**Product**
A built-in kitchen cabinet that stores ingredients, measures them out and cooks meals unattended.

**Who needs it, and why**
We run serviced apartments. Residents want a fresh dinner without cooking. We build and maintain our own equipment, so our technicians must be able to repair this on site.

**Volume and cost**
- 50 a year, built to order
- Build cost below $15,000

**Where it goes**
- 36 inch (914 mm) module, in a 920 mm opening
- At most 600 mm out from the wall
- 2.5 m ceiling
- Brought in, in parts, through a door 750 mm wide and 2 m high
- Below 220 kg empty; the wall behind takes anchors
- One 120 V, 20 A circuit; at most 1,900 W
- 100 mm exhaust duct through the wall
- No water supply or drain

**What it does**
- Stores at least 20 dry seasonings, 100 ml each
- Stores at least 10 fresh foods in dice of up to 12 mm, 350 ml each, at 5 °C or below in a 30 °C kitchen
- Carries 3 litres of water and 1 litre of oil
- Doses seasoning in steps of 1 ml or finer, and weighed portions of up to 300 g
- Reaches any ingredient within 15 s
- Cooks and stirs three dishes at once, 1.5 kg each
- Boils a litre of water within 20 minutes

**Safety and cleaning**
- Opening a door stops whatever moves behind it, without relying on software
- One button cuts heat and motion
- Everything that food touches comes out for washing without tools
- To be assessed to UL 60335-1

**Design reasoning**

**What the brief fixes**

1. **Power sets the heaters.** A litre from 20 to 100 °C takes 4.19 × 80 = 335 kJ. At 500 W that is 11 minutes before losses. Three 500 W plates leave 400 W of the 1,900 W for cooling (140 W) and a 200 W, 24 V supply.

2. **Food falls; it isn't lifted.** Chilled food is at the top, seasonings are below it, then the pots. Tanks, compressor and most electrics are in the base. A cold store in the base would need a hoist for every portion.

**One motor for 36 stores**

3. **A travelling spindle turns the stores.** Thirty stores with a motor each would mean thirty motors, cables and drivers to buy and maintain. Instead each store has a plain rotor with an 8 mm hexagon at its rear, and one geared spindle (1.5 N m) couples to whichever is wanted. That allows 24 canisters and 12 drawers.

4. **The selector is stiff across and locked upward.** Its column runs on two rails 780 mm apart, on seats milled after welding. The belt pulls near the foot, so long carriages take the racking. Its rated 40 N needs 40 × 6.37 mm = 0.25 N m from a 0.55 N m stepper. The lift uses a Tr10 × 4 screw: 650 mm at 60 mm/s takes 10.8 s. Its lead angle is 8 to 9°, close to the friction angle, so it could run back. The motor therefore has a power-off brake.

5. **Two kinds of store.** A seasoning canister has a ten-pocket wheel; each pocket holds about 0.75 ml. Dice would jam in that, so a drawer has an auger of 24 mm pitch, twice the largest dice.

6. **The cold box has one gate.** Its 24 mm foam, with 15 mm in the door, leaks about 26 W at 25 K (0.61 m² and 0.23 m², 0.025 W/m K). An acetal slide closes all the outlets and opens only while a drawer doses.

**Getting a portion into a pot**

7. **A cup weighs and carries.** It hangs on a load cell and runs on a belt shuttle, whose motor, plates and belt are a second set of the traverse's. Its tilt axis passes near its mid-height, so a full cup needs little torque.

8. **A scoop bridges the last 72 mm.** The pots stand that far in front of the cup's path, because the console with the lid drives is behind them. A deeper upper cabinet could drop food straight in, but would put its doors further over the steam. Three scoops close the cabinet's floor. One servo tips all three by 59°; the lids of the other pots can stay shut.

9. **Lids swing right over.** A lid stopped upright would stand under the scoop's mouth. Each turns 175°, until it hangs just over the shelf, and passes about 8 mm below the shut scoops. A lid of 0.3 kg about 0.1 m from its axis needs 0.3 N m; the self-locking worm motor gives 1.5 N m.

10. **The pot has no seal to wear.** The stirrer's stem reaches down a chimney that ends 2 mm above the rim. Below, a sealed spindle is driven in line at 2.5 N m, so no belt runs in the cupboard. Four pegs in V notches hold the pot: at the stirrer's peak of 4.5 N m they bear 4.5 / 0.087 = 52 N in all. The pot is spun aluminium, to spread heat.

**Structure and services**

11. **Two bolted frames.** They are 1.02 and 1.19 m high, so they pass the door; one frame of 2.2 m wouldn't pass upright. Steel tube with 2 mm walls (3 mm under the rails) and sheet panels hold the mass down. The upper frame overhangs its two M8 bolts. Some 90 kg at 0.15 m gives 130 N m, or about 120 N at the wall anchors 1.13 m higher.

12. **Wet and dry are kept apart.** Power cables rise at the left, tubes and refrigerant mainly at the right. The suction line has a foam sleeve along its cold upper length. Energy chains serve traverse, lift and shuttle. Heater tray and extractor duct drain to a tub. Both frames, the sides, heater and base trays, worktop, electrical box and the inlet's back sheet have earth leads.

**Making 50 a year**

- Panels, trays, racks, scoops: laser and press brake, with no tooling. Mostly stainless 304 where food, steam or hands reach; aluminium for racks, upper doors and the cold box's shell; galvanised steel where hidden.
- Frames: sawn tube, welded in a jig, powder coated.
- Jars, caps, dosing wheels and agitators (1,200 a year each), drawers, augers and funnels (600 each): injection moulded. These counts carry a mould; the shapes get draft and simple partings.
- Linings of the cold box's throats: vacuum formed in ABS and trimmed.
- Pots, lids, cup: spun. Spindles, hubs, rims: turned. Selector plates: milled.
- Belt clamps, latch parts, servo mount: sintered PA12.
- Bought: motors, rails, belts, bearings, hinges, heaters, pumps, condensing unit, electrics.

**Assembly and service**

1. Fit feet, door switches and electrical box to the lower frame.
2. Fit the tray of cooking stations, worktop and glass.
3. Set on the console with its lid drives; set the wall anchors and strap eyes, then bolt on the upper frame, strap it to the eyes and prop it off the wall.
4. Hang the sides; fit base tray, condensing unit, pumps and tanks.
5. Fit cabinet floor, scoops, shuttle and selector.
6. Fit the finished cold box, racks and funnels, then canisters and doors.
7. Lay cables and tubes, charge the cooling circuit, close top and backs.
8. Set in pots and lids, level, anchor with the top lifted off, and calibrate doses.

For service, hand holes under the console reach the lid drives, and the extractor fan lifts out through a hatch.

**Check against the brief**

- Width 914 mm: met, 3 mm a side. Depth 525 mm with the wall gap, of 600 mm: met. Height 2,250 mm under a 2.5 m ceiling: met; the diagonal for tipping up is 2.30 m.
- Door: met by the frames, which are at most 0.47 m deep and 1.19 m high. The side panels are 2.25 m long and go in tilted, and the refrigerant is charged on site.
- Mass: 170 kg estimated; a fuller tally may reach 190 kg. To be weighed.
- Anchors: two brackets are provided; the installer adds the anchors. Without them the cabinet is estimated only just to stand at 10° of tilt. So they must be in the wall before the upper frame goes on, and with them strap eyes above the cabinet. Until that frame is bolted back, and again whenever the cabinet is pulled forward, taut straps to these eyes must hold it, and props from the wall must keep it from falling backward while anyone works behind it. Eyes, straps and props come in the cabinet's kit; the straps' load with all doors open is to be worked out before they are chosen.
- Power: 1,500 W of heat, 140 W of cooling and about 220 W into the supply make 1,860 W: met on ratings, but with only 40 W to spare, so to be measured. The current is about 16 A, or 80 % of the circuit, with no margin. If either measures higher, the heaters must take turns.
- Exhaust: met, with a 99 mm collar.
- No water supply or drain: met. The tanks are filled and the tub is emptied by hand.
- Repair on site: to be tested. The selector sits behind the racks and the cold box, so major work on it means taking these out, or pulling the cabinet forward to open its backs.
- Seasonings: 24 of about 120 ml (a mean bore of 37 mm over 130 mm is 140 ml, less agitator and plug), met.
- Fresh foods: 12 of about 0.45 l by estimate; filling and 5 °C to be tested. Dice of 12 mm may jam: the barrel leaves 12.3 mm beside the auger's core, too little for the corners of a cube that lies on the core's edge. A slimmer core or a wider barrel has to be worked out before release.
- Water and oil: 4 litres each, met. The pumps give 100 ml a minute, so a litre of water takes ten minutes and four cupfuls. A shut scoop can't hold a cupful, so it would have to stand open while the cup pours liquids; whether the cup then clears it, and all runs into the pot, is still to be worked out.
- Seasoning step 0.75 ml: met by geometry, to be calibrated.
- 300 g portions: met only in steps. The load cell bears 300 g, but the cup holds about 130 g of loose dice and a scoop about 50 g, so a full portion takes six weighed trips. Weighing accuracy is to be tested.
- Reach: 10.8 s of lift plus 1.5 s of coupling, 12.3 s. That leaves 2.7 s for ramps and for the hexagon to turn into phase: met.
- Three dishes of 1.5 kg: met; 1.5 litres stand about 81 mm high in a 102 mm pot. Stirring thick food is to be tested.
- Boiling: 11 minutes without losses; to be tested.
- Door stop: met for every drive, but not for the cooling's two fans. Switches that cut only the selector, spindle and shuttle would leave the servos of cup and scoops and the gate live, and without any on the lower doors the stirrers' couplings and the pumps would keep turning behind them. So all four doors have switches in series with the stop button, in the circuit of the contactor's coil. That draws 3 W / 24 V = 0.13 A, and the switches bear 0.5 A. Opening any door cuts the heat too, so cooking pauses. It resumes only when the start button on the shelf is pressed, not as the door shuts, since a hand may be in a pot; the contactor's fourth pole then holds the coil. The cooling's fans run on, so that the food stays cold, and are guarded against fingers; whether a guard is enough there is for the buyer to say.
- Stop button: met for heaters and drives, but not for the cooling's compressor and two fans, which stay on. Whether they may is also a question to the buyer; if not, the button must cut their supply too.
- Washing: missed in part. The four throats in the cold box's floor would have to be wiped in place if they were glued in, so they lift out of linings that seal the foam; how well loose throats keep the cold in is to be tested. The water and oil nozzles with their tubes and the lugs inside the scoops stay in place and must be wiped or flushed, and stripping a rotor means prising off a clip. The lugs must leave the scoops' inside, where there is little room between scoop and crank, and the rotors need a catch that fingers can release and that, on an auger, still passes the 17 mm bore of its sleeve. Both have to be worked out; the model that follows has neither, and it can't be released without them. A question to the buyer: may the nozzles and their tubes be flushed in place?
- UL 60335-1: to be tested.
- Cost: not costed; parts and labour must be priced against the $15,000 before release. The single spindle, repeated belt drive, single scoop servo and untooled sheet parts serve it.

design.py (build123d, millimetres) builds the pieces and their assembly, and ends with product, the parts list, where each made piece names the folder of its shop programs. Its other words: bodies: what moves as one, the first standing still; joins: how the copies of a body hold; joints: a tree, each at 0 in the pose drawn; stops: copies that meet at the end of a range; couples: gears, screws, belts and cables; cables: drawn only; order: each copy with the way it comes from, and how far; show: about six seconds of the product at work; carries: the load of its use; yearly: how many are made in a year; spec: the ratings, loads, sizes and flows of such a product; drives: what moves each axis; tools: tool points with their payload. Part 1 of 6:

FILE: design.py
"""Built-in cooking cabinet: it stores food, doses and weighs it, and cooks it in three stirred pots.

x runs to the right from the middle, y from the back (0) toward the cook (negative), z up from the floor.
The large panels are drawn from that datum, every other piece from its own axis or seat.
"""
from contextlib import contextmanager
from math import atan, cos, pi, radians, sin, sqrt, tan

from build123d import *


# ---------------------------------------------------------------- sizes of the outside
HALF, HEIGHT = 457, 2250
BASE_DEPTH, ALCOVE_DEPTH, UPPER_DEPTH = 485, 255, 335
FLOOR_GAP, DECK, SHELF, SOFFIT, DOOR_TOP = 5, 895, 1077, 1255, 2072
SKIN, SHELL_T, GLASS, DOOR_GAP = 1.5, 1, 4, 3
INSIDE = HALF - SKIN
FASCIA_HALF, FASCIA_HIGH, FASCIA_ROUND = 427, 84, 12
WINDOW_X, WINDOW_Z, WINDOW_ROUND = (66, 388), (1410, 1747), 12
LINER_Y, HEADER_Y, INLAY_HALF = -240, -45, 400
INTAKE_Y, INTAKE_D = -130, 56
POT_X, POT_Y, BAND_D, POT_RIM = (-205, 0, 205), -337, 175, 970
LID_RIM_R, LID_TOP_R, LID_HIGH = 85, 55, 58
BAR_HALF, BAR_DEEP, BAR_HIGH, BAR_GAP, END_BLOCK = 345, 36, 42, 8, 36
COLUMNS, ROWS = (-335, -245, -155, -65, 65, 155, 245, 335), (1452, 1575, 1698)
CANISTER_Y, RIM_D, CAP_D, RIM_LONG = -310, 84, 68, 12
HAND = {"left": -1, "right": 1}

# ---------------------------------------------------------------- frames and panels
TUBE, FLAT_WIDE, FLAT_THICK, TUBE_WALL, TUBE_CORNER = 25, 50, 15, 2, 3
OPENING = INSIDE - FLAT_THICK  # half the width between the front posts
POST_X, FLAT_X, REAR_Y, REAR_FACE = INSIDE - TUBE / 2, INSIDE - FLAT_THICK / 2, -SKIN - TUBE / 2, -SKIN - TUBE
REAR_LONG, FRONT_LONG = 2 * (INSIDE - TUBE), 2 * OPENING
FRAME_FOOT, FRAME_JOINT, FRAME_TOP = 35, 1050.5, 2236.5
WORKTOP, CABINET_FLOOR = DECK - GLASS - SKIN, SOFFIT + SKIN  # underside of the one, top of the other
BASE_FRONT, UPPER_FRONT, MID_POST_Y = -468, -313, -175
REAR_RAIL_Z = (FRAME_FOOT + TUBE / 2, WORKTOP - TUBE / 2, FRAME_TOP - TUBE / 2)
BOX_RAIL_Z, MOTOR_RAIL_Z, LATCH_Z, LATCH_X = (470, 760), 1272.5, 795, 40
BASE_SIDE_Z = (FRAME_FOOT + FLAT_WIDE / 2, WORKTOP - FLAT_WIDE / 2)
UPPER_SIDE_Z = (CABINET_FLOOR + FLAT_WIDE / 2, FRAME_TOP - FLAT_WIDE / 2)
BACK_SCREW_X, TOP_SCREW_X, JOINT_BOLT_X = (-380, 0, 380), (-300, 300), (-385, 385)
SIDE_SCREW_Z, BACK_FLANGE, ALCOVE_FLANGE = (300, 800, 1400, 2000), 20, 12
BASE_STUD_Z, UPPER_STUD_Z, RAIL_STUD_Y, STUD_BASE = (275, 585), (1510, 1925), -110, 23
FLOOR_SCREW_Y = (-70, -230)
BACK_T, BACK_HALF, BACK_SEAMS = 0.8, HALF - BACK_FLANGE - 1, (818, 1309)
FOOT_PLATE, FOOT_PLATE_T, FOOT_IN = 70, 6, 32
BEAM_WALL, RIVET_HOLE, RIVET_HEAD, CLINCH_HOLE, JOINT_SLEEVE_D = 3, 6, 6.9, {3: 4.2, 4: 5.4}, 13
ANCHOR_X, ANCHOR_DROP = 330, 30
TRAY_T, TRAY_HALF, TRAY_FLOOR = 2, 430, FRAME_FOOT + TUBE
DECK_REAR, SERVICE_X, SERVICE_Y = -215, (340, 425), (-42, -28)
DUCT_HALF, DUCT_FRONT, FAN_Z, FAN_SIZE, FAN_DEEP, COLLAR_D = 75, -165, 960, 92, 25, 99  # collar for a 100 mm duct
COLLAR_OUT, SUMP_Z, SUMP_DRAIN, FAN_LEAD, WALL_GAP = 35, 908, (60, -150), (-100, 1030), 40
RIB_X, RIB_T, RIB_HIGH, HAND_HOLE_X, SHIM_T, STUD_PLAY = (-307.5, -102.5, 102.5, 307.5), 2, 30, (110, 300), 0.8, 4

# ---------------------------------------------------------------- doors on 35 mm cup hinges
DOOR_T, CUP_D, CUP_SCREWS, CUP_SCREW_IN, PLATE_BACK, PLATE_SCREWS, PIN_DEEP = 13.5, 35, 48, 6, 39.5, 32, 8.6
LOWER_BACK, UPPER_BACK, UPPER_DOOR_EDGE = DOOR_T - BASE_DEPTH, GLASS + DOOR_T - UPPER_DEPTH, 449
FULL_OVERLAY, HALF_OVERLAY, PIN_IN = -13, -3.5, 2.8  # cup's rim from the post's face; pin from the rim
LOWER_HINGE_Z, UPPER_HINGE_Z, DOOR_SWING = (120, 430, 735), (1350, 1840, 2010), 105
LATCH_GAP, STRIKE_T, UPPER_LATCH, DOOR_SWITCH_X, PAD_HALF = 4, 1.5, (90, 1268), 130, 9
MAGNET_D, MAGNET_T, SWITCH_PAST = 10, 4, 5  # a reed switch lies across its magnet, which faces one blade; its case ends so far past the magnet's axis
LOWER_DOOR_TOP = DECK - FASCIA_HIGH - 2.5

# ---------------------------------------------------------------- cooking stations
STATION_Z, STATION_Y, STATION_SCREW_Y = 833.5, (-432, -222), (-390, -265)  # underside of the tray
WELL_FLOOR, POT_SEAT, POT_D, POT_WALL, EAR_WIRE, EAR_WIDE = STATION_Z + TRAY_T, 866, 160, 2, 4, 44
HEATER_LEGS = [(55 * cos(radians(a)), 55 * sin(radians(a))) for a in (30, 150, 270)]
HOUSING_SCREWS = [(20 * cos(radians(a)), 20 * sin(radians(a))) for a in (30, 150, 270)]
HOUSING_LONG, SPINDLE_SHOULDER, HEX_FOOT, HEX_LONG, HEX_AF = 38, 828.5, 883, 12, 8
CHIMNEY_TOP, BELL_TOP, BELL_ROOF, VENT_D = POT_RIM + 2, 981, 6, 4
STIR_MOTOR_Z, JAW_Z, JAW_LONG, JAW_SCREW, HAT_HALF, HAT_SCREW_X = 756, 760, 34, 5.5, 66, 76
GEARBOX_SCREWS = [(14 * cos(radians(a)), 14 * sin(radians(a))) for a in (45, 135, 225, 315)]  # PCD 28
HEATER_LEADS, SENSOR_AT, SEALED_D, TRAY_DRAIN, TRAY_DRAIN_D = (-42, -24), (35, -20), 19.8, (102.5, -245), 16
WELL_D, CURB_BORE, CURB_HIGH, BAND_FOOT, POT_LIFT, PEG_D, PEG_TOP = 181, BAND_D + 1, 2, 864, 35, 8, 884
PEG_ANGLES = (45, 135, 225, 315)
PEGS = [((BAND_D - SHELL_T) / 2 * cos(radians(a)), (BAND_D - SHELL_T) / 2 * sin(radians(a))) for a in PEG_ANGLES]
LID_AXIS_Y, LID_AXIS_Z, LID_SWING, ARM_D, ARM_DROP, FORK_HALF = -258, 1058, 175, 6, 23, 18
LID_GAP, ARM_PAST, DIMPLE = 0.4, 5, 1.5  # the gap lets steam out; the arm ends past the middle of the knob
WORM_SCREWS = [(y, z) for y in (-8, 25) for z in (-9, 9)]
WORKTOP_LEADS = [(x - 32, -190) for x in POT_X] + [(DUCT_HALF + 13, FAN_LEAD[0]), SUMP_DRAIN]  # of the lid motors, the fan and its drain
FORK_DEEP, LID_SWITCH_DROP = 19.5, 13
BAR_STUDS, BLOCK_SCREWS = ((-160, -90), (45, 115), (250, 285)), (-330, -285, 320, 334)

# ---------------------------------------------------------------- selector and shuttle
SHORT, LONG, CARRIAGE_HIGH, BUFFER_D = 34.7, 45.4, 13, 15  # the two carriages of a 12 mm miniature profile rail
CARRIAGE_SCREWS = {SHORT: [(x, y) for x in (-7.5, 7.5) for y in (-10, 10)], LONG: [(x, y) for x in (-10, 10) for y in (-10, 10)]}
SEAT_DEEP, SEAT_WIDE, SEAT_RISE = 0.3, 16, 2  # the seat of a traverse rail, milled after welding
GUIDE_Z, TRAVERSE, LIFT, STROKE, SHUTTLE = (1345, 2125), (-385, 340), (1410, 2060), 15, (-350, 350)
AT_X, AT_Z = COLUMNS[2], ROWS[1]  # where the dosing spindle stands
COLUMN_OFF, COLUMN_WIDE, COLUMN_T, COLUMN_Z = 55, 40, 10, (1300, 2157)
COLUMN_BACK = REAR_FACE + SEAT_DEEP - CARRIAGE_HIGH
COLUMN_FACE = COLUMN_BACK - COLUMN_T
LIFT_BACK = COLUMN_FACE - CARRIAGE_HIGH
LIFT_FACE, SCREW_Y, LEAD = LIFT_BACK - COLUMN_T, -87, 4
BLOCK_T, BLOCK_SCREW_X, BLOCK_Z, MOUNT_Z, NUT_DROP, NUT_SCREW_X = 14, 12, (1369, 2101), 2150, 24, 10
HEAD_T, GUIDE_RODS, GUIDE_BUSH, ACTUATOR_DROP = 5, [(-25, -40), (25, -40)], 20, 42
ACTUATOR_SCREWS = [(x, z - ACTUATOR_DROP) for x in (-11.5, 11.5) for z in (-11.5, 11.5)]  # NEMA 11
STEPPER_SCREWS = [(x, y) for x in (-15.5, 15.5) for y in (-15.5, 15.5)]  # NEMA 17
PULLEY_X, PULLEY_RISE, PLATE_T, PLATE_SCREW_X, BELT_IN, BELT_WIDE, BELT_T = 409, 40, 3, 11, 14.5, 10, 0.63
PULLEY_R, PULLEY_TURN, BELT_PITCH, BELT_TOOTH, BELT_SLOT = 6.11, 40, 2, 0.75, 0.7  # 20 teeth
BELT_Z, CLAMP_SCREWS = MOTOR_RAIL_Z + PULLEY_RISE, [(-10, -5), (-10, 9)]
BEAM_Y, CELL_Y, CELL_BAR, CELL_HOLES, SHUTTLE_T = -150, -190, 12.7, (-17.5, -2.5, 37.5, 52.5), 5
BEAM_TOP = MOTOR_RAIL_Z + TUBE / 2
CELL_Z = BEAM_TOP + CARRIAGE_HIGH + SHUTTLE_T
SERVO_RISE, SERVO_MID, SERVO_FOOT = 19.5, -10, 12
SERVO_SCREWS = [(x, y) for x in (-34.85, 14.65) for y in (-5, 5)]
CUP_AXIS_Z, DROP_Y, CUP_DROP, CUP_TIP = CELL_Z + CELL_BAR + TRAY_T + SERVO_RISE, -265, 28, 135
SHUTTER_Y, SHUTTER_RISE, SHUTTER_SWING, SHUTTER_LONG = -242, 10.5, 59, 86.5
POUR_AHEAD, POUR_TIP = (55, 14), 80  # the cup starts to tip so far before a pot, and from this angle on draws up, so that its lip stays over the scoop
SHUTTER_Z = CABINET_FLOOR + SHUTTER_RISE
SHUTTER_HALF, SHUTTER_SKEW, SHUTTER_HIGH, SHUTTER_SERVO_X, SHUTTER_END_X = 38, 5, 38, -290, 267
SHUTTER_ROD_D, SHUTTER_ROD_AT, SHUTTER_PIN_D, SHUTTER_PIN_LONG = 8, (32, -1), 6, 32  # the rod's place counts from the pins, on which the scoops turn
CRANK_X, CRANK_WIDE, CRANK_PLAY = 48, 15, 0.3
CHUTE_HALF, CHUTE_REAR, DOOR_NOTCH, MOUNT_SCREWS = 42, 15.2, 36, (-35, 15)  # the opening in the cabinet's floor, and the room in the doors' edges
SHUTTER_SCREWS = [(SHUTTER_SERVO_X - 14, SHUTTER_Y + y) for y in MOUNT_SCREWS] + [(SHUTTER_END_X, SHUTTER_Y + y) for y in (-9, 9)]
FLOOR_BOLT_X, FLOOR_SPACER = (-307, -102, 102, 307), MOTOR_RAIL_Z - TUBE / 2 - CABINET_FLOOR
CHAIN, LINK_SCREWS, LINK_BODY, LINK_RISE, TROUGH_LONG = 18, (-4, 4), (9, 25), 11, 400  # energy chains: side of a link, and its end links
SHUTTLE_CHAIN_Y, TRAVERSE_CHAIN_Y, LIFT_CHAIN_Y, LIFT_CHAIN_Z = -112, -137, -92, 1700
STOP_BUTTON, START_BUTTON, SWITCH_PAD = (-425, -135), (-425, -190), 2.5

# ---------------------------------------------------------------- stores
DRAFT, DEEP_DRAFT = 0.6, 1  # degrees, on short and on deep moulded walls
JAR_R, JAR_BORE, JAR_MOUTH, JAR_BEAD, JAR_LONG, OUTLET_HALF = 23, 21, 2.5, 13.9, 180, 7
BEAD_R, JAR_LIFT, LUG_X, LUG_R = 24.5, 2, (7.8, 10.2), 26  # a canister is lifted to unhook its bead from the rack
PIP_Z, PIP_D, PIP_CATCH, PLUG_PLAY = 8, 5, 0.55, 0.3
PLUG_END, WHEEL_AT, WHEEL_LONG, WHEEL_R, POCKETS, BAFFLE_AT = 26, 26.4, 20, 20.1, 10, 47
FILL_Z, FILL_PORT, FILL_PLUG = 125, (20, 50), (14.7, 22.2)  # the plug's two faces, from the axis
CROSS, CROSS_RIB, CROSS_ROOT, AUGER_CROSS, COUPLING_Y = 13, 3.4, 1, 11.4, -108  # cruciform rotor shafts, and the ends of their hexagons
JOURNAL_D, AUGER_JOURNAL, THRUST_D, HEX_NOSE, FLIGHT_R, FLIGHT_PITCH, FLIGHT_T = 10, 12, 15, 3.5, 17.3, 24, 2.4
RACK_Y, RACK_DROP, RACK_RISE, RACK_SCREW_DROP = (CANISTER_Y + RIM_LONG, -148.5), 44, 39, 26
RACK_HALF, FUNNEL_NOTCH = OPENING - SHIM_T, [(27, -13), (36, 14), (36, 30), (42, RACK_RISE)]
FUNNEL_X, FUNNEL_TOP, FUNNEL_NECK, FUNNEL_DEEP, FUNNEL_T = (-290, -110, 110, 290), (120, 50), (43, 46), 60, 1.5
FUNNEL_SPOUT, FUNNEL_EAR, HANGER_Y, HANGER_DROP = 22, 5.5, (-20, 38), 9  # a funnel hangs by its flange in a fork under the floor above
NOZZLES = [(376, DROP_Y - 11), (376, DROP_Y + 11)]
COLD_HALF, COLD_Z, COLD_Y, COLD_T, FOAM_T, COLD_SCREW_Z = 397, (1777, DOOR_TOP), (-296, -125), 1, 24, 1759
COLD_WALL = COLD_T + FOAM_T
DRAWER_X, DRAWER_Z, DRAWER_REAR, DRAWER_LONG = (-280, -161, -59, 59, 161, 280), (1843, 1952), -153, 104
DRAWER_HALF, DRAWER_HIGH, DRAWER_DROP, DRAWER_WALL, SKID_X, OUTLET_D, AUGER_BORE = 50, 64, 22, 2, 30, 36, 12.4
TROUGH_END, DRAWER_TOP, SHELF_Y, SKID_TAB, SPIGOT_D, SPIGOT_LONG, SLEEVE_D = 78, 98, (-82, -3), (-71, -58), 17.4, 26, 23
THROAT_TOP, THROAT_NECK, THROAT_PIN, GATE_WINDOW, GATE_T, GATE_STROKE = (146, 48), (110, 44), 75.5, (42, 40), 3, 50
LINING_PLAY, LINING_T = 0.3, 1.2  # the throats hang loose in linings
GATE_HALF, GATE_PIN, GATE_MOTOR_X, GATE_STUDS = 27, (-5, -215), (20, 120), (32, 105)
COLD_SCREWS, PULL_Z, BREAKER_IN = [(x, y) for x in (-385, 385) for y in (-266.5, -186.5)], (1880, 1970), 19
COLD_PORT, COLD_HINGE_Z = (-200, 2036), (1830, 2020)
DRIP_X, DRIP_Z, DRAIN_X, DRAIN_PORT, DRAIN_D, DRAIN_LONG = (-260, 362), 2024, 342, (-200, 1982), 6, 16
SUCTION_D, LAGGING_D, SUCTION_RISER, SUCTION_TURN_X, RISER_FOOT = 8, 26, (421, -126), 429, 1342  # it rises in front of the lift's chain
BUTT_SCREWS = [(y, z) for y in (-9.5, 9.5) for z in (-15, 15)]

# ---------------------------------------------------------------- services
BOX_X, BOX_Z, BOX_DEEP, BOX_SCREW_X, PUMP_SCREW_X = (-420, 120), (450, 780), 90, (-398, 100), (200, 398)
BOX_FACE, COVER_SCREW_X, COVER_SCREW_Y = REAR_FACE - TRAY_T, (-380, 90), REAR_FACE - BOX_DEEP + 9
SUPPLY_AT, SUPPLY_SCREWS = (-285, 690), [(x, z) for x in (-75, 75) for z in (-25, 25)]
DIN_AT, DIN_SCREW_X, CHANNEL_X, RELAY_Z, RELAY_SCREWS = (-285, 545), (-105, 105), (-120, -30, 60), 705, (-23.8, 23.8)
BOARD_T, STANDOFF, COOK_BOARD, COOK_BOARD_Z, MOTION_BOARD, MOTION_AT = 1.6, 8, (80, 120), 570, (200, 120), (-210, -210)
GLAND_Y, TOP_GLANDS, BOTTOM_GLANDS, GLAND_D = -66, (-350, -310, *CHANNEL_X), (-364, -271, 60), 25
CHILLER_AT, CHILLER_BOLTS = (-210, -220), [(x, y) for x in (-160, 160) for y in (-125, 125)]
PUMP_X, PUMP_Y, PUMP_Z, PUMP_SCREWS, TANK_Y = (255, 345), -70, 495, (-24, 24), -290
TUB_X, TUB_HIGH = 55, 180
BOX_NUTS = [(x, RELAY_Z + z) for x in CHANNEL_X for z in RELAY_SCREWS] + [(DIN_AT[0] + x, DIN_AT[1]) for x in DIN_SCREW_X]
NEUTRAL_X = (-214, -206, -198)  # the heaters' places on the terminal block
EARTH_AT, TRAY_EARTH, WORKTOP_EARTH, GROMMET_D = (-400, 495), (-330, -260), (-360, -190), 14
BACK_EARTH, BASE_EARTH, SIDE_EARTH, FRAME_EARTH = (-300, 380), (150, -60), (-73, 403), ((155, BOX_RAIL_Z[0]), (-330, MOTOR_RAIL_Z))
CONDENSER_HALF, CONDENSER_BACK, AIR_Z, DIVIDER_X = 135, 135, (95, 275), (52, 64)
INLET_AT, INLET_SCREWS = (-364, 380), (-21, 21)  # IEC 60320 C20
PLUG_HIGH = 7  # the sockets' places count from the middle of their board
COOK_PLUGS = {"stirrer": (-21.5, 52), "lid": (0, 52), "sensor": (16.5, 52), "relay": (26, 52), "supply": (-18, -52), "leak": (4, -52), "pump": (22, -52)}
MOTION_PLUGS = {"supply": (-72, 53), "shuttle": (-28, 53), "traverse": (8, 53), "lift": (42, 53), "head": (93, 10), "computer": (-93, -30),
                **{name: (-76 + 16 * k, -53) for k, name in enumerate(("cup", "shutters", "scale", "shuttle home", "left door", "right door", "cold",
                                                                       "left light", "right light", "traverse home", "gate"))}}

# ---------------------------------------------------------------- modelling helpers
LEFT, RIGHT, FRONT, BACK, DOWN, UP = (-1, 0, 0), (1, 0, 0), (0, -1, 0), (0, 1, 0), (0, 0, -1), (0, 0, 1)
ORIGIN, CUT, ON = (0, 0, 0), Mode.SUBTRACT, (Align.CENTER, Align.CENTER, Align.MIN)
TAPER, DEEP_TAPER = tan(radians(DRAFT)), tan(radians(DEEP_DRAFT))


def spot(at, z=UP, x=None):
    """The place whose z axis (and x axis) point as given."""
    return Plane(at, x_dir=x or (RIGHT if z[0] == 0 else BACK), z_dir=z).location


def plan(z):
    return Plane.XY.offset(z)  # drawn in x and y, built upward


def front(y):
    return Plane.XZ.offset(-y)  # drawn in x and z, built forward


def side(x):
    return Plane.YZ.offset(x)  # drawn in y and z, built to the right


def about(middle, half):
    return middle - half, middle + half


def corners(u, v, *radius):
    return [(u[i], v[j], *radius) for i, j in ((0, 0), (1, 0), (1, 1), (0, 1))]


def mirrored(half):
    """A closed outline from its right half."""
    return half + [(-u, *rest) for u, *rest in half[::-1] if u]


def outline(points, plane=Plane.XY):
    """A face through the points; a third number rounds that corner."""
    with BuildSketch(plane) as sketch:
        Polygon(*[p[:2] for p in points], align=None)
        for u, v, radius in (p for p in points if len(p) == 3):
            fillet(sketch.vertices().sort_by_distance((u, v, 0))[0], radius)
    return sketch.sketch


def strip(line, t, radius):
    """Outline of a sheet t thick that lies left of a line, with this radius inside each bend."""
    ways = [(Vector(b) - Vector(a)).normalized() for a, b in zip(line, line[1:])]
    near, far = [], []
    for point, a, b in zip(line, ways[:1] + ways, ways + ways[-1:]):
        across = Vector(point) + Vector(-a.Y - b.Y, a.X + b.X) * (t / (1 + a.dot(b)))
        turn = a.cross(b).Z
        radii = [(), ()] if abs(turn) < 1e-9 else [(radius + t,), (radius,)][::1 if turn > 0 else -1]
        near.append((*point, *radii[0]))
        far.append((across.X, across.Y, *radii[1]))
    return near + far[::-1]


def slab(plane, points, thick, mode=Mode.ADD, taper=0):
    face = outline(points, plane).face()
    extrude(face if face.normal_at().dot(plane.z_dir) * thick > 0 else -face, abs(thick), taper=taper, mode=mode)


def block(x, y, z, mode=Mode.ADD):
    with Locations((sum(x) / 2, sum(y) / 2, sum(z) / 2)):
        Box(*[abs(b - a) for a, b in (x, y, z)], mode=mode)


def rods(points, way, d, length, mode=Mode.ADD):
    with Locations(*[spot(p, way) for p in points]):
        Cylinder(d / 2, length, align=ON, mode=mode)


def holes(points, way, d, depth):
    rods(points, way, d, depth, CUT)


def turned(points, mode=Mode.ADD):
    """A profile of (radius, z) turned about z."""
    revolve(outline(points, Plane.XZ), Axis.Z, mode=mode)


def ring(outer, inner, z, mode=Mode.ADD):
    turned(corners((inner / 2, outer / 2), z), mode)


def hexagon(af, z, mode=Mode.ADD):
    slab(plan(z[0]), [(af / 2 / cos(pi / 6) * cos(k * pi / 3), af / 2 / cos(pi / 6) * sin(k * pi / 3)) for k in range(6)], z[1] - z[0], mode)


def flange(start, end, sheet_way, leg_way, high, t, relief=True):
    """Bends a leg up, on a radius of t, along the outer edge from start to end; reliefs free its two ends."""
    start, end = Vector(start), Vector(end)
    along, gap = Vector(sheet_way).cross(Vector(leg_way)), 2.5 * t
    first, long = (start if (end - start).dot(along) > 0 else end), (end - start).length
    plane = Plane(first, x_dir=sheet_way, z_dir=along)
    slab(plane, corners((0, gap), (0, t)), long, CUT)
    trim = gap if relief else 0
    slab(plane.offset(trim), strip([(0, high), (0, 0), (gap + t, 0)], t, t), long - 2 * trim)


def pan(plane, u, v, high, t):
    """A rectangular sheet with all four edges bent up."""
    slab(plane, corners(u, v), t)
    rim = [plane.from_local_coords(p) for p in corners(sorted(u), sorted(v))]
    for a, b in zip(rim, rim[1:] + rim[:1]):
        flange(a, b, plane.z_dir.cross(b - a).normalized(), plane.z_dir, high, t)


def tube(plane, wide, high, length, wall=TUBE_WALL):
    corner = TUBE_CORNER * wall / TUBE_WALL
    slab(plane, corners(about(0, wide / 2), about(0, high / 2), corner), length)
    slab(plane, corners(about(0, wide / 2 - wall), about(0, high / 2 - wall), corner - wall), length, CUT)


def rivet_holes(points, way, wall=TUBE_WALL):
    """Countersunk seats of M4 rivet nuts."""
    holes(points, way, RIVET_HOLE, wall)
    with Locations(*[spot(p, way) for p in points]):
        Cone(RIVET_HEAD / 2, RIVET_HOLE / 2, (RIVET_HEAD - RIVET_HOLE) / 2, align=ON, mode=CUT)


def wire(points, d, radius):
    with BuildLine() as path:
        FilletPolyline(*points, radius=radius)
    with BuildSketch(Plane(points[0], z_dir=Vector(points[1]) - Vector(points[0]))) as section:
        Circle(d / 2)
    sweep(section.sketch, path.wire())


def rail_long(travel, carriage=SHORT):
    return travel[1] - travel[0] + int(carriage)


def rail_holes(travel, carriage=SHORT):
    count = int((rail_long(travel, carriage) - 20) // 25) + 1
    return [25 * (k - (count - 1) / 2) for k in range(count)]


def rail_screws(travel, carriage=SHORT):
    """The end holes of a rail and every third one take a screw; measured along the travel."""
    row = rail_holes(travel, carriage)
    half = row[:1] + row[2:len(row) // 2:3]
    return [sum(travel) / 2 + at for at in half + [-at for at in half[::-1]]]


def buffers(travel, carriage=SHORT):
    return travel[0] - (carriage + BUFFER_D) / 2, travel[1] + (carriage + BUFFER_D) / 2


def board_holes(size):
    return corners(about(0, size[0] / 2 - 5), about(0, size[1] / 2 - 5))


COOK_HOLES, MOTION_HOLES = board_holes(COOK_BOARD), board_holes(MOTION_BOARD) + [(-10, 53), (-10, -38)]


# ---------------------------------------------------------------- the two welded frames
BASE_POST_Y, UPPER_POST_Y = BASE_FRONT + FLAT_WIDE / 2, UPPER_FRONT + FLAT_WIDE / 2
RACK_SCREW_Y = (UPPER_BACK + PLATE_BACK, MID_POST_Y)
RACK_SCREW_Z = [z - RACK_SCREW_DROP for z in ROWS] + [COLD_SCREW_Z]
MID_POST_Z = (CABINET_FLOOR + FLAT_WIDE, FRAME_TOP - FLAT_WIDE)
COLUMN_TRAVEL = [x + COLUMN_OFF for x in TRAVERSE]
PLATE_SCREW_XS = [s * PULLEY_X + dx for s in (-1, 1) for dx in about(0, PLATE_SCREW_X)]


def rear_post(foot, top):
    with BuildPart() as post:
        tube(plan(0), TUBE, TUBE, top - foot)
        rivet_holes([(0, TUBE / 2, z - foot) for z in SIDE_SCREW_Z if foot < z < top], FRONT)
    return post.part


def make_lower_rear_post():
    return rear_post(FRAME_FOOT, FRAME_JOINT)


def make_upper_rear_post():
    return rear_post(FRAME_JOINT, FRAME_TOP)


def stud_holes(places, s=1):
    """Room for a stud's plate in the outer wall, and for its thread in the inner one, with play for the welded frame."""
    holes([(s * FLAT_THICK / 2, y, z) for y, z in places], (-s, 0, 0), STUD_BASE + STUD_PLAY, TUBE_WALL)
    holes([(-s * FLAT_THICK / 2, y, z) for y, z in places], (s, 0, 0), 5 + STUD_PLAY, TUBE_WALL)


def front_post(s, foot, top, screw_y, screw_z, studs):
    with BuildPart() as post:
        tube(plan(0), FLAT_THICK, FLAT_WIDE, top - foot)
        rivet_holes([(-s * FLAT_THICK / 2, screw_y, z - foot) for z in screw_z], (s, 0, 0))
        stud_holes([(0, z - foot) for z in studs], s)
    return post.part


def lower_post(s):
    hinges = [z for at in LOWER_HINGE_Z for z in about(at, PLATE_SCREWS / 2)]
    return front_post(s, FRAME_FOOT, WORKTOP, LOWER_BACK + PLATE_BACK - BASE_POST_Y, hinges, BASE_STUD_Z)


def upper_post(s):
    hinges = [z for at in UPPER_HINGE_Z for z in about(at, PLATE_SCREWS / 2)]
    return front_post(s, CABINET_FLOOR, FRAME_TOP, RACK_SCREW_Y[0] - UPPER_POST_Y, hinges + RACK_SCREW_Z, UPPER_STUD_Z)


def make_left_lower_post():
    return lower_post(-1)


def make_right_lower_post():
    return lower_post(1)


def make_left_upper_post():
    return upper_post(-1)


def make_right_upper_post():
    return upper_post(1)


def make_middle_post():
    with BuildPart() as post:
        tube(plan(0), FLAT_THICK, FLAT_WIDE, MID_POST_Z[1] - MID_POST_Z[0])
        rivet_holes([(-FLAT_THICK / 2, 0, z - MID_POST_Z[0]) for z in RACK_SCREW_Z], RIGHT)
    return post.part


def make_lower_side_rail():
    with BuildPart() as rail:
        tube(front(REAR_FACE), FLAT_THICK, FLAT_WIDE, REAR_FACE - BASE_FRONT - FLAT_WIDE)
        stud_holes([(RAIL_STUD_Y, 0)])
        rivet_holes([(-FLAT_THICK / 2, y, 0) for y in STATION_SCREW_Y], RIGHT)
    return rail.part


def make_upper_side_rail():
    with BuildPart() as rail:
        tube(front(REAR_FACE), FLAT_THICK, FLAT_WIDE, REAR_FACE - UPPER_FRONT - FLAT_WIDE)
        stud_holes([(RAIL_STUD_Y, 0)])
        for s in (-1, 1):  # turned over, it serves the other side
            rivet_holes([(0, y, s * FLAT_WIDE / 2) for y in FLOOR_SCREW_Y], (0, 0, -s))
    return rail.part


def cross_rail(length, *rows, wall=TUBE_WALL):
    """A square tube along x; each row is (the wall's outward way, hole size, places along it)."""
    with BuildPart() as rail:
        tube(side(-length / 2), TUBE, TUBE, length, wall)
        for way, d, places in rows:
            row, inward = [Vector(x, 0, 0) + Vector(way) * TUBE / 2 for x in places], tuple(-Vector(way))
            if d == RIVET_HOLE:
                rivet_holes(row, inward, wall)
            else:
                holes(row, inward, d, wall)
    return rail.part


def make_rear_rail():
    return cross_rail(REAR_LONG, (BACK, RIVET_HOLE, BACK_SCREW_X), (UP, RIVET_HOLE, TOP_SCREW_X))


def make_mounting_rail():
    return cross_rail(REAR_LONG, (BACK, RIVET_HOLE, BACK_SCREW_X), (FRONT, RIVET_HOLE, sorted({*PLATE_SCREW_XS, *BOX_SCREW_X, *PUMP_SCREW_X})))


def make_joint_rail():
    return cross_rail(REAR_LONG, (UP, JOINT_SLEEVE_D, JOINT_BOLT_X), (DOWN, JOINT_SLEEVE_D, JOINT_BOLT_X))


def make_guide_beam():
    """Both rails' seats are milled and tapped in one setting of the welded frame; each rail is pushed against its seat's lower edge."""
    with BuildPart() as beam:
        add(cross_rail(REAR_LONG, (BACK, RIVET_HOLE, BACK_SCREW_X), (FRONT, 3, rail_screws(COLUMN_TRAVEL, LONG)), (FRONT, 4, buffers(COLUMN_TRAVEL, LONG)), wall=BEAM_WALL))
        with BuildSketch(front(-TUBE / 2)):
            with Locations((sum(COLUMN_TRAVEL) / 2, SEAT_RISE)):
                SlotCenterToCenter(rail_long(COLUMN_TRAVEL, LONG), SEAT_WIDE)
        extrude(amount=-SEAT_DEEP, mode=CUT)
    return beam.part


def make_front_rail():
    return cross_rail(FRONT_LONG, (UP, RIVET_HOLE, TOP_SCREW_X))


def make_latch_rail():
    return cross_rail(FRONT_LONG, (FRONT, 10, about(0, LATCH_X)), (BACK, 10, about(0, LATCH_X)))


def make_shuttle_beam():
    return cross_rail(FRONT_LONG, (BACK, RIVET_HOLE, PLATE_SCREW_XS), (UP, 3, rail_screws(SHUTTLE)), (UP, 4, buffers(SHUTTLE)), (DOWN, RIVET_HOLE, FLOOR_BOLT_X), wall=BEAM_WALL)


def make_foot_plate():
    with BuildPart() as plate:
        slab(plan(0), corners((0, FOOT_PLATE), (0, FOOT_PLATE), 4), -FOOT_PLATE_T)
        holes([(FOOT_IN, FOOT_IN, 0)], DOWN, 10, FOOT_PLATE_T)
    return plate.part


def make_wall_bracket():
    """Takes an M8 anchor on a 40 mm sleeve: the gap to the wall is the way of the cooling air, and holds the plug."""
    with BuildPart() as bracket:
        slab(front(0), mirrored([(30, 0), (30, -50, 8)]), 4)
        holes([(0, 0, -ANCHOR_DROP)], FRONT, 9, 4)
    return bracket.part


# ---------------------------------------------------------------- sides, backs, top and floors
def side_panel(s):
    """Drawn on the right; s = -1 gives its mirror image."""
    with BuildPart() as panel:
        slab(side(INSIDE), [(0, FLOOR_GAP), (0, HEIGHT), (-UPPER_DEPTH, HEIGHT), (-UPPER_DEPTH, SOFFIT), (-ALCOVE_DEPTH, SOFFIT),
                            (-ALCOVE_DEPTH, DECK), (BASE_FRONT, DECK), (BASE_FRONT, FLOOR_GAP)], SKIN)
        flange((HALF, 0, FLOOR_GAP), (HALF, 0, HEIGHT), FRONT, LEFT, BACK_FLANGE, SKIN, relief=False)
        flange((HALF, -ALCOVE_DEPTH, DECK), (HALF, -ALCOVE_DEPTH, SOFFIT), BACK, LEFT, ALCOVE_FLANGE, SKIN)
        holes([(POST_X, 0, z) for z in SIDE_SCREW_Z], FRONT, 4.5, SKIN)
        if s < 0:
            mirror(about=Plane.YZ, mode=Mode.REPLACE)
    return panel.part


def make_left_side():
    return side_panel(-1)


def make_right_side():
    return side_panel(1)


def back_sheet(z, rails):
    slab(front(BACK_T - SKIN), corners(about(0, BACK_HALF), z), BACK_T)
    holes([(x, -SKIN, level) for x in BACK_SCREW_X for level in rails], BACK, 4.5, BACK_T)


def vents(columns, levels):
    with BuildSketch(front(0)) as slots:
        with Locations([(x, z) for x in columns for z in levels]):
            SlotOverall(80, 6)
    extrude(slots.sketch, SKIN, mode=CUT)


def make_lower_back():
    with BuildPart() as back:
        back_sheet((FRAME_FOOT, BACK_SEAMS[0] - 0.5), (REAR_RAIL_Z[0], BOX_RAIL_Z[1]))
        vents([CHILLER_AT[0] + dx for dx in (-88, 0, 88)] + [122, 210, 298], range(AIR_Z[0] + 7, AIR_Z[1], 15))  # out behind the condenser, in on the right
        holes([(BACK_EARTH[0], -SKIN, BACK_EARTH[1])], BACK, 4.5, BACK_T)
        block(about(INLET_AT[0], 16), (-SKIN, 0), about(INLET_AT[1], 12), CUT)
        holes([(INLET_AT[0] + x, -SKIN, INLET_AT[1]) for x in INLET_SCREWS], BACK, 3.4, BACK_T)
    return back.part


def make_middle_back():
    with BuildPart() as back:
        back_sheet((BACK_SEAMS[0] + 0.5, BACK_SEAMS[1] - 0.5), (REAR_RAIL_Z[1], MOTOR_RAIL_Z))
        holes([(0, -SKIN, FAN_Z)], BACK, COLLAR_D + 3, BACK_T)
    return back.part


def make_upper_back():
    with BuildPart() as back:
        back_sheet((BACK_SEAMS[1] + 0.5, FRAME_TOP), (GUIDE_Z[0], REAR_RAIL_Z[2]))
        vents((122, 210, 298), (2160, 2180))
        holes([(x, -SKIN, FRAME_TOP - TUBE - ANCHOR_DROP) for x in about(0, ANCHOR_X)], BACK, 12, BACK_T)
    return back.part


def make_top():
    """A sunk lid whose front edge is bent down to carry the glass strip."""
    face, hem = GLASS - UPPER_DEPTH, DOOR_TOP + DOOR_GAP
    with BuildPart() as top:
        slab(plan(FRAME_TOP), corners(about(0, INSIDE), (face, -SKIN)), SKIN)
        for s in (-1, 1):
            flange((s * INSIDE, face, FRAME_TOP), (s * INSIDE, -SKIN, FRAME_TOP), (-s, 0, 0), UP, HEIGHT - FRAME_TOP, SKIN)
        flange((-INSIDE, -SKIN, FRAME_TOP), (INSIDE, -SKIN, FRAME_TOP), FRONT, UP, HEIGHT - FRAME_TOP, SKIN)
        flange((-INSIDE, face, FRAME_TOP + SKIN), (INSIDE, face, FRAME_TOP + SKIN), BACK, DOWN, FRAME_TOP + SKIN - hem, SKIN)
        flange((2.5 * SKIN - INSIDE, face, hem), (INSIDE - 2.5 * SKIN, face, hem), UP, BACK, DOOR_T, SKIN, relief=False)
        holes([(x, y, FRAME_TOP) for x in TOP_SCREW_X for y in (REAR_Y, UPPER_FRONT + TUBE / 2)], UP, 4.5, SKIN)
    return top.part


def make_base_tray():
    """Its corners are sealed with silicone"""
    with BuildPart() as tray:
        pan(plan(TRAY_FLOOR), about(0, TRAY_HALF), (BASE_FRONT, -SKIN), 22, TRAY_T)
        holes([(x, y, TRAY_FLOOR) for x in TOP_SCREW_X for y in (REAR_Y, BASE_FRONT + TUBE / 2)] + [(*BASE_EARTH, TRAY_FLOOR)], UP, 4.5, TRAY_T)
        holes([(CHILLER_AT[0] + x, CHILLER_AT[1] + y, TRAY_FLOOR) for x, y in CHILLER_BOLTS], UP, 9, TRAY_T)
    return tray.part


def make_worktop():
    face = GLASS - BASE_DEPTH
    with BuildPart() as top:
        slab(plan(WORKTOP), mirrored([(FASCIA_HALF, face), (FASCIA_HALF, BASE_FRONT), (INSIDE, BASE_FRONT), (INSIDE, REAR_FACE - 1),
                                      (SERVICE_X[1], REAR_FACE - 1), (SERVICE_X[1], SERVICE_Y[0]), (SERVICE_X[0], SERVICE_Y[0]), (SERVICE_X[0], -2)]), SKIN)
        flange((-FASCIA_HALF, face, WORKTOP + SKIN), (FASCIA_HALF, face, WORKTOP + SKIN), BACK, DOWN, FASCIA_HIGH - 9, SKIN)
        holes([(x, POT_Y, WORKTOP) for x in POT_X], UP, WELL_D, SKIN)
        holes([(*at, WORKTOP) for at in WORKTOP_LEADS], UP, GROMMET_D, SKIN)
        holes([(x, REAR_Y, WORKTOP) for x in TOP_SCREW_X] + [(*WORKTOP_EARTH, WORKTOP)], UP, 4.5, SKIN)
        for s in (-1, 1):  # hand holes to the lid drives and the nuts of the bar
            slab(plan(WORKTOP), corners([s * x for x in HAND_HOLE_X], (-165, -65), 20), SKIN, CUT)
    return top.part


def make_deck_rib():
    """Stands under the worktop beside a pot's well, from the front flange to the rear rail, and carries the glass."""
    with BuildPart() as rib:
        slab(side(-RIB_T / 2), [(GLASS + SKIN - BASE_DEPTH, 0, 2), (REAR_FACE - 1, 0), (REAR_FACE - 1, -12), (REAR_FACE - 90, -RIB_HIGH),
                                (GLASS + SKIN - BASE_DEPTH, -RIB_HIGH)], RIB_T)
    return rib.part


def make_deck_border():
    with BuildPart() as border:
        slab(plan(0), corners((0, INSIDE - FASCIA_HALF - 0.5), (BASE_FRONT, DECK_REAR)), GLASS)
    return border.part


def make_cabinet_floor():
    """Hangs from the side rails and from the shuttle's beam; each shutter has a notch in its front edge."""
    with BuildPart() as floor:
        slab(plan(SOFFIT), corners(about(0, INSIDE), (UPPER_FRONT, SERVICE_Y[0])), SKIN)
        flange((-OPENING, UPPER_FRONT, SOFFIT), (OPENING, UPPER_FRONT, SOFFIT), BACK, UP, 24, SKIN)
        holes([(x, UPPER_FRONT, UPPER_LATCH[1]) for x in about(0, UPPER_LATCH[0])], BACK, 10.5, SKIN)
        for x in POT_X:
            slab(plan(SOFFIT), corners(about(x, CHUTE_HALF), (UPPER_FRONT - 5, SHUTTER_Y + CHUTE_REAR), 0.5), 24, CUT)
        holes([(x, y, SOFFIT) for x in about(0, FLAT_X) for y in FLOOR_SCREW_Y] + [(x, BEAM_Y, SOFFIT) for x in FLOOR_BOLT_X], UP, 4.5, SKIN)
        holes([(x, y, SOFFIT) for x, y in SHUTTER_SCREWS], UP, 3.9, SKIN)
    return floor.part


# ---------------------------------------------------------------- the console behind the pots
SHELF_UNDER, BAR_TOP = SHELF - SKIN, SHELF + 1
BAR_Z, LID_NOTCH = BAR_TOP - BAR_HIGH / 2, (-62, FORK_HALF + 15)
POCKET_HALF = FAN_SIZE / 2 + 1.5 + SHELL_T


def make_header():
    foot = WORKTOP + SKIN
    with BuildPart() as header:
        slab(front(HEADER_Y + SKIN), corners(about(0, INSIDE), (foot, SOFFIT)), SKIN)
        flange((-SERVICE_X[0], HEADER_Y, foot), (SERVICE_X[0], HEADER_Y, foot), UP, BACK, -HEADER_Y - 4, SKIN)
        holes([(x, REAR_Y, foot) for x in TOP_SCREW_X], UP, 4.5, SKIN)
        holes([(0, HEADER_Y, FAN_Z)], BACK, FAN_SIZE - 4, SKIN)
        for s in (-1, 1):  # service windows under the shelf
            slab(front(HEADER_Y + SKIN), corners((s * 110, s * 340), (910, 1020), 15), SKIN, CUT)
    return header.part


def make_shelf():
    with BuildPart() as shelf:
        slab(plan(SHELF_UNDER), corners(about(0, INSIDE), (LINER_Y, HEADER_Y)), SKIN)
        for s in (-1, 1):
            flange((s * DUCT_HALF, HEADER_Y, SHELF), (s * INSIDE, HEADER_Y, SHELF), FRONT, DOWN, 20, SKIN)
        holes([(0, INTAKE_Y, SHELF_UNDER)], UP, INTAKE_D - 3.8, SKIN)
        block(about(0, POCKET_HALF + 3), (HEADER_Y - FAN_DEEP - 20, HEADER_Y), (SHELF_UNDER, SHELF), CUT)  # hatch to the fan, under the inlay
        holes([(*at, SHELF_UNDER) for at in (STOP_BUTTON, START_BUTTON)], UP, 22.3, SKIN)  # 22 mm control holes, IEC 60947-5-1
    return shelf.part


def make_shelf_inlay():
    with BuildPart() as inlay:
        slab(plan(0), corners(about(0, INLAY_HALF), (LINER_Y, HEADER_Y)), BAR_TOP - SHELF)
        holes([(0, INTAKE_Y, 0)], UP, INTAKE_D + 0.4, BAR_TOP - SHELF)
    return inlay.part


def make_liner():
    edges = [-INSIDE] + [x + dx for x in POT_X for dx in LID_NOTCH] + [INSIDE]
    with BuildPart() as liner:
        slab(front(LINER_Y + SKIN), corners(about(0, INSIDE), (DECK, SHELF_UNDER)), SKIN)
        for x in POT_X:  # the lid drives reach through, behind the bar
            block([x + dx for dx in LID_NOTCH], about(LINER_Y, SKIN), (LID_AXIS_Z - FORK_DEEP - 1, SHELF), CUT)
        for a, b in zip(edges[::2], edges[1::2]):
            flange((a, LINER_Y, SHELF_UNDER), (b, LINER_Y, SHELF_UNDER), DOWN, BACK, 20, SKIN, relief=False)
        flange((-INSIDE, LINER_Y, DECK), (INSIDE, LINER_Y, DECK), UP, BACK, 20, SKIN, relief=False)
        holes([(x, LINER_Y, BAR_Z) for pair in BAR_STUDS for x in pair], BACK, 5.5, SKIN)
        holes([(x, LINER_Y, BAR_Z) for x in BLOCK_SCREWS], BACK, 3.9, SKIN)
    return liner.part


def make_extractor_duct():
    with BuildPart() as duct:
        slab(plan(0), strip([(-DUCT_HALF, HEADER_Y), (-DUCT_HALF, DUCT_FRONT), (DUCT_HALF, DUCT_FRONT), (DUCT_HALF, HEADER_Y)], 1, 1),
             SHELF_UNDER - WORKTOP - SKIN)
        holes([(DUCT_HALF, FAN_LEAD[0], FAN_LEAD[1] - WORKTOP - SKIN)], LEFT, GROMMET_D, 1)
    return duct.part


def make_duct_floor():
    """Welded tight into the duct; condensate and spills leave by its drain."""
    with BuildPart() as floor:
        slab(plan(0), mirrored([(DUCT_HALF - 1, HEADER_Y), (DUCT_HALF - 1, DUCT_FRONT + 1, 1)]), SHELL_T)
        holes([(*SUMP_DRAIN, 0)], UP, DRAIN_D + 0.1, SHELL_T)
    return floor.part


def make_fan_pocket():
    """The fan stands in it, and lifts out for washing."""
    face, foot, top = HEADER_Y - FAN_DEEP - 1.3 - SHELL_T, FAN_Z - FAN_SIZE / 2 - SHELL_T, FAN_Z + POCKET_HALF
    with BuildPart() as pocket:
        slab(front(face + SHELL_T), corners(about(0, POCKET_HALF), (foot, top)), SHELL_T)
        for s in (-1, 1):
            flange((s * POCKET_HALF, face, foot), (s * POCKET_HALF, face, top), (-s, 0, 0), BACK, HEADER_Y - face, SHELL_T)
        flange((-POCKET_HALF, face, foot), (POCKET_HALF, face, foot), UP, BACK, HEADER_Y - face, SHELL_T)
        holes([(0, face, FAN_Z)], BACK, FAN_SIZE - 10, SHELL_T)
    return pocket.part


def make_exhaust_collar():
    """The duct is clamped on it and goes straight out through the wall."""
    with BuildPart() as collar:
        ring(COLLAR_D, COLLAR_D - 2 * SHELL_T, (0, COLLAR_OUT - HEADER_Y - SKIN))
    return collar.part


INTAKE_RING = [(INTAKE_D / 2, 1), (24, 1), (24, -10), (22, -10), (22, -12), (25.5, -12), (26, -11.5), (26, 0), (INTAKE_D / 2, 0)]


def make_intake_ring():
    with BuildPart() as part:
        turned(INTAKE_RING)
    return part.part


def bar_cover(long):
    with BuildPart() as cover:
        slab(side(0), strip([(0, BAR_HIGH / 2), (-BAR_DEEP, BAR_HIGH / 2), (-BAR_DEEP, -BAR_HIGH / 2), (0, -BAR_HIGH / 2)], 1, 1), long)
    return cover.part


def make_long_bar_cover():
    return bar_cover(POT_X[2] - BAR_GAP)


def make_short_bar_cover():
    return bar_cover(BAR_HALF - END_BLOCK - POT_X[2] - BAR_GAP / 2)


def bar_block(x, wall, open_end=0):
    """A hollow end of the bar, with a boss for each screw."""
    screws = [(at, 0, 0) for at in BLOCK_SCREWS if x[0] < at < x[1]]
    with BuildPart() as part:
        block(x, (-BAR_DEEP, 0), about(0, BAR_HIGH / 2))
        fillet(part.edges().group_by(Axis.Y)[0].filter_by(Axis.X), 2)
        block((x[0] + wall, x[1] - wall + open_end), (wall - BAR_DEEP, 0), about(0, BAR_HIGH / 2 - wall), CUT)
        rods(screws, FRONT, 9, BAR_DEEP - wall)
        holes(screws, FRONT, 2.7, 12)
    return part.part


def make_long_bar_end():
    return bar_block((-BAR_HALF, POT_X[0] - BAR_GAP / 2), 2, open_end=2)


def make_short_bar_end():
    return bar_block((BAR_HALF - END_BLOCK, BAR_HALF), 2)

# ---------------------------------------------------------------- doors
def lower_door(s):
    """A pan whose outer edge rises past the fascia to the deck."""
    inner, outer, ear, y = DOOR_GAP / 2, HALF - 0.5, FASCIA_HALF + 2.5, -BASE_DEPTH
    with BuildPart() as door:
        slab(front(y + SKIN), [(inner, FLOOR_GAP), (outer, FLOOR_GAP), (outer, DECK), (ear, DECK),
                               (ear, LOWER_DOOR_TOP, FASCIA_ROUND + 2.5), (inner, LOWER_DOOR_TOP)], SKIN)
        flange((outer, y, FLOOR_GAP), (outer, y, DECK), LEFT, BACK, DOOR_T, SKIN)
        flange((inner, y, FLOOR_GAP), (inner, y, LOWER_DOOR_TOP), RIGHT, BACK, DOOR_T, SKIN)
        flange((inner, y, FLOOR_GAP), (outer, y, FLOOR_GAP), UP, BACK, DOOR_T, SKIN)
        flange((inner, y, LOWER_DOOR_TOP), (ear - 15, y, LOWER_DOOR_TOP), DOWN, BACK, DOOR_T, SKIN)
        flange((ear, y, DECK), (outer, y, DECK), DOWN, BACK, DOOR_T, SKIN)
        if s < 0:
            mirror(about=Plane.YZ, mode=Mode.REPLACE)
    return door.part


def make_left_lower_door():
    return lower_door(-1)


def make_right_lower_door():
    return lower_door(1)


def door_carrier(s):
    """The black pan behind an upper door's glass; its opening is the window. Its edges leave room for the shutters"""
    y, inner, outer = GLASS - UPPER_DEPTH, s * DOOR_GAP / 2, s * UPPER_DOOR_EDGE
    with BuildPart() as carrier:
        slab(front(y + SKIN), corners((inner, outer), (SOFFIT, DOOR_TOP)), SKIN)
        flange((outer, y, SOFFIT), (outer, y, DOOR_TOP), (-s, 0, 0), BACK, DOOR_T, SKIN)
        flange((inner, y, SOFFIT + SHUTTER_HIGH + 2), (inner, y, DOOR_TOP), (s, 0, 0), BACK, DOOR_T, SKIN)
        flange((inner, y, DOOR_TOP), (outer, y, DOOR_TOP), DOWN, BACK, DOOR_T, SKIN)
        for a, b in ((DOOR_NOTCH, POT_X[2] - DOOR_NOTCH), (POT_X[2] + DOOR_NOTCH, UPPER_DOOR_EDGE)):
            flange((s * a, y, SOFFIT), (s * b, y, SOFFIT), UP, BACK, DOOR_T, SKIN)
        slab(front(y + SKIN), corners([s * x for x in WINDOW_X], WINDOW_Z, WINDOW_ROUND), SKIN, CUT)
    return carrier.part


def make_left_door_carrier():
    return door_carrier(-1)


def make_right_door_carrier():
    return door_carrier(1)


PAD_T, HOLDER_Y = UPPER_FRONT - LATCH_GAP - (GLASS + SKIN - UPPER_DEPTH), (3, 33)


def make_latch_pad():
    """Carries an upper door's strike, at the origin, and the magnet for its switch."""
    magnet = DOOR_SWITCH_X - UPPER_LATCH[0]
    with BuildPart() as pad:
        slab(plan(0), corners((-PAD_HALF, magnet + PAD_HALF), about(0, PAD_HALF), 4), -PAD_T)
        holes([(magnet, 0, 0)], DOWN, MAGNET_D + 0.3, MAGNET_T)
    return pad.part


def make_latch_holder():
    with BuildPart() as holder:
        slab(front(HOLDER_Y[1]), mirrored([(12, CABINET_FLOOR - UPPER_LATCH[1]), (12, 9, 6)]), HOLDER_Y[1] - HOLDER_Y[0])
        holes([ORIGIN], BACK, 10, HOLDER_Y[1])
    return holder.part


def make_hinge_block():
    with BuildPart() as part:
        slab(plan(0), corners((-10, 24), about(0, 33), 2), SKIN - DOOR_T)
        holes([ORIGIN], DOWN, CUP_D + 0.4, DOOR_T)
        holes([(CUP_SCREW_IN, y, 0) for y in about(0, CUP_SCREWS / 2)], DOWN, 4, DOOR_T)
    return part.part


# ---------------------------------------------------------------- pots and lids
BAND_HIGH, EAR_Z = POT_RIM - POT_WALL - BAND_FOOT, POT_RIM - 11
PEG_NOTCH = [(18, 0), (PEG_D / 2 + 0.4, 15), (PEG_D / 2 + 0.4, PEG_TOP + 1 - BAND_FOOT)]  # half width and height
EAR_ROOT = sqrt(BAND_D ** 2 - (EAR_WIDE - EAR_WIRE) ** 2) / 2
CHIMNEY_D, CHIMNEY_HOLE = 20, 20.2
POT_HIGH, POT_MOUTH = POT_RIM - POT_SEAT - POT_WALL, BAND_D / 2 - SHELL_T - POT_WALL
POT_LINE = [(0, 0), (POT_D / 2 - POT_WALL, 0), (POT_D / 2 - POT_WALL, POT_HIGH - 22), (POT_MOUTH, POT_HIGH - 11), (POT_MOUTH, POT_HIGH)]
LID_T, POT_BEND, LID_BEND = 0.8, 3, 4
LID_LINE = [(0, 0), (LID_TOP_R, 0), (LID_RIM_R - 1.5, LID_HIGH - LID_T), (BAND_D / 2 - 0.5, LID_HIGH - LID_T)]
EAR_LINE = [(x, s * EAR_WIDE / 2, z) for s in (-1, 1) for x, z in [(EAR_ROOT, 0), (95, 0), (99, 27)][::-s]]
ARM_LINE = [(0, 0, 7), (0, 0, -ARM_DROP), (0, POT_Y - LID_AXIS_Y - ARM_PAST, -ARM_DROP)]
EAR_BEND, ARM_BEND = 6, 10


def spun(line, t, radius):
    """A spun shell whose inside follows the line."""
    turned(strip(line[::-1], t, radius))


def make_pot_band():
    """The pot's rim is rolled tight into it. Its V notches find the pegs from 12 degrees off, either way round, and take the stirrer's torque."""
    with BuildPart() as band:
        ring(BAND_D, BAND_D - 2 * SHELL_T, (0, BAND_HIGH))
        for x, y in PEGS:
            slab(Plane(ORIGIN, x_dir=(-y, x, 0), z_dir=(x, y, 0)), mirrored(PEG_NOTCH), BAND_D, CUT)
    return band.part


PEG = [(0, 0), (PEG_D / 2, 0), (PEG_D / 2, PEG_TOP - WELL_FLOOR - 2.5), (PEG_D / 2 - 2.5, PEG_TOP - WELL_FLOOR), (0, PEG_TOP - WELL_FLOOR)]


def make_pot_peg():
    with BuildPart() as peg:
        turned(PEG)
        holes([ORIGIN], UP, 4, 8)
    return peg.part


def make_pot():
    with BuildPart() as pot:
        spun(POT_LINE, POT_WALL, POT_BEND)
        holes([ORIGIN], DOWN, CHIMNEY_HOLE, POT_WALL)
    return pot.part


def make_pot_chimney():
    """Ends above the pot's rim, so that nothing runs down it."""
    with BuildPart() as chimney:
        ring(CHIMNEY_D, CHIMNEY_D - 2 * POT_WALL, (0, CHIMNEY_TOP - POT_SEAT))
    return chimney.part


def make_pot_ear():
    with BuildPart() as ear:
        wire(EAR_LINE, EAR_WIRE, EAR_BEND)
    return ear.part


def make_lid():
    with BuildPart() as lid:
        spun(LID_LINE, LID_T, LID_BEND)
    return lid.part


KNOB = [(0, 0), (9, 0), (9, 12), (8, 13), (0, 13)]
KNOB_BORE_Z = LID_AXIS_Z - ARM_DROP - POT_RIM - LID_GAP - LID_HIGH


def make_lid_knob():
    with BuildPart() as knob:
        turned(KNOB)
        holes([(0, 9, KNOB_BORE_Z)], FRONT, ARM_D + 0.1, 9 + ARM_PAST + 0.2)  # blind: the arm's end stops the lid
        holes([(9, 0, KNOB_BORE_Z)], LEFT, 3, 9)
    return knob.part


def make_lid_arm():
    with BuildPart() as arm:
        wire(ARM_LINE, ARM_D, ARM_BEND)
        holes([(ARM_D / 2, POT_Y - LID_AXIS_Y, -ARM_DROP)], LEFT, 3.2, DIMPLE)  # seat of the lid's thumb screw
    return arm.part


HUB_LONG, HUB_SCREW = 2 * FORK_HALF - 2.4, 5
LID_HUB = [(3.3, 0), (7.5, 0), (8, 0.5), (8, HUB_LONG - 0.5), (7.5, HUB_LONG), (4.31, HUB_LONG), (4.01, HUB_LONG - 0.3),
           (4.01, HUB_LONG - 11), (3.01, HUB_LONG - 11), (3.01, 0.3)]


def make_lid_hub():
    with BuildPart() as hub:
        turned(LID_HUB)
        holes([(0, -8, HUB_LONG / 2)], BACK, ARM_D + 0.1, 16)
        holes([(-8, 0, z) for z in (HUB_SCREW, HUB_LONG - HUB_SCREW)], RIGHT, 4, 8)  # set screws of the motor's shaft and of the pin
    return hub.part


def make_lid_fork():
    outer, top = FORK_HALF + SKIN, SHELF_UNDER - LID_AXIS_Z
    with BuildPart() as fork:
        slab(front(48), strip([(outer, -FORK_DEEP), (outer, top), (-outer, top), (-outer, -FORK_DEEP)], SKIN, SKIN), 28)
        for x in (-outer, FORK_HALF):
            slab(side(x), [(21, -FORK_DEEP), (21, top - 3.5), (-15, top - 3.5, 4), (-15, -FORK_DEEP, 4)], SKIN)
        holes([(-outer, 0, 0)], RIGHT, 10, 2 * outer)
        holes([(-outer, y, z) for y, z in WORM_SCREWS], RIGHT, 3.4, 2 * outer)  # the far holes let the key through
        holes([(outer, 0, -LID_SWITCH_DROP)], LEFT, 4.1, SKIN)
    return fork.part


# ---------------------------------------------------------------- stirrers
SPINDLE_FOOT, SPINDLE_FLAT, HOUSING_FLANGE = 780, (784, 792), 7
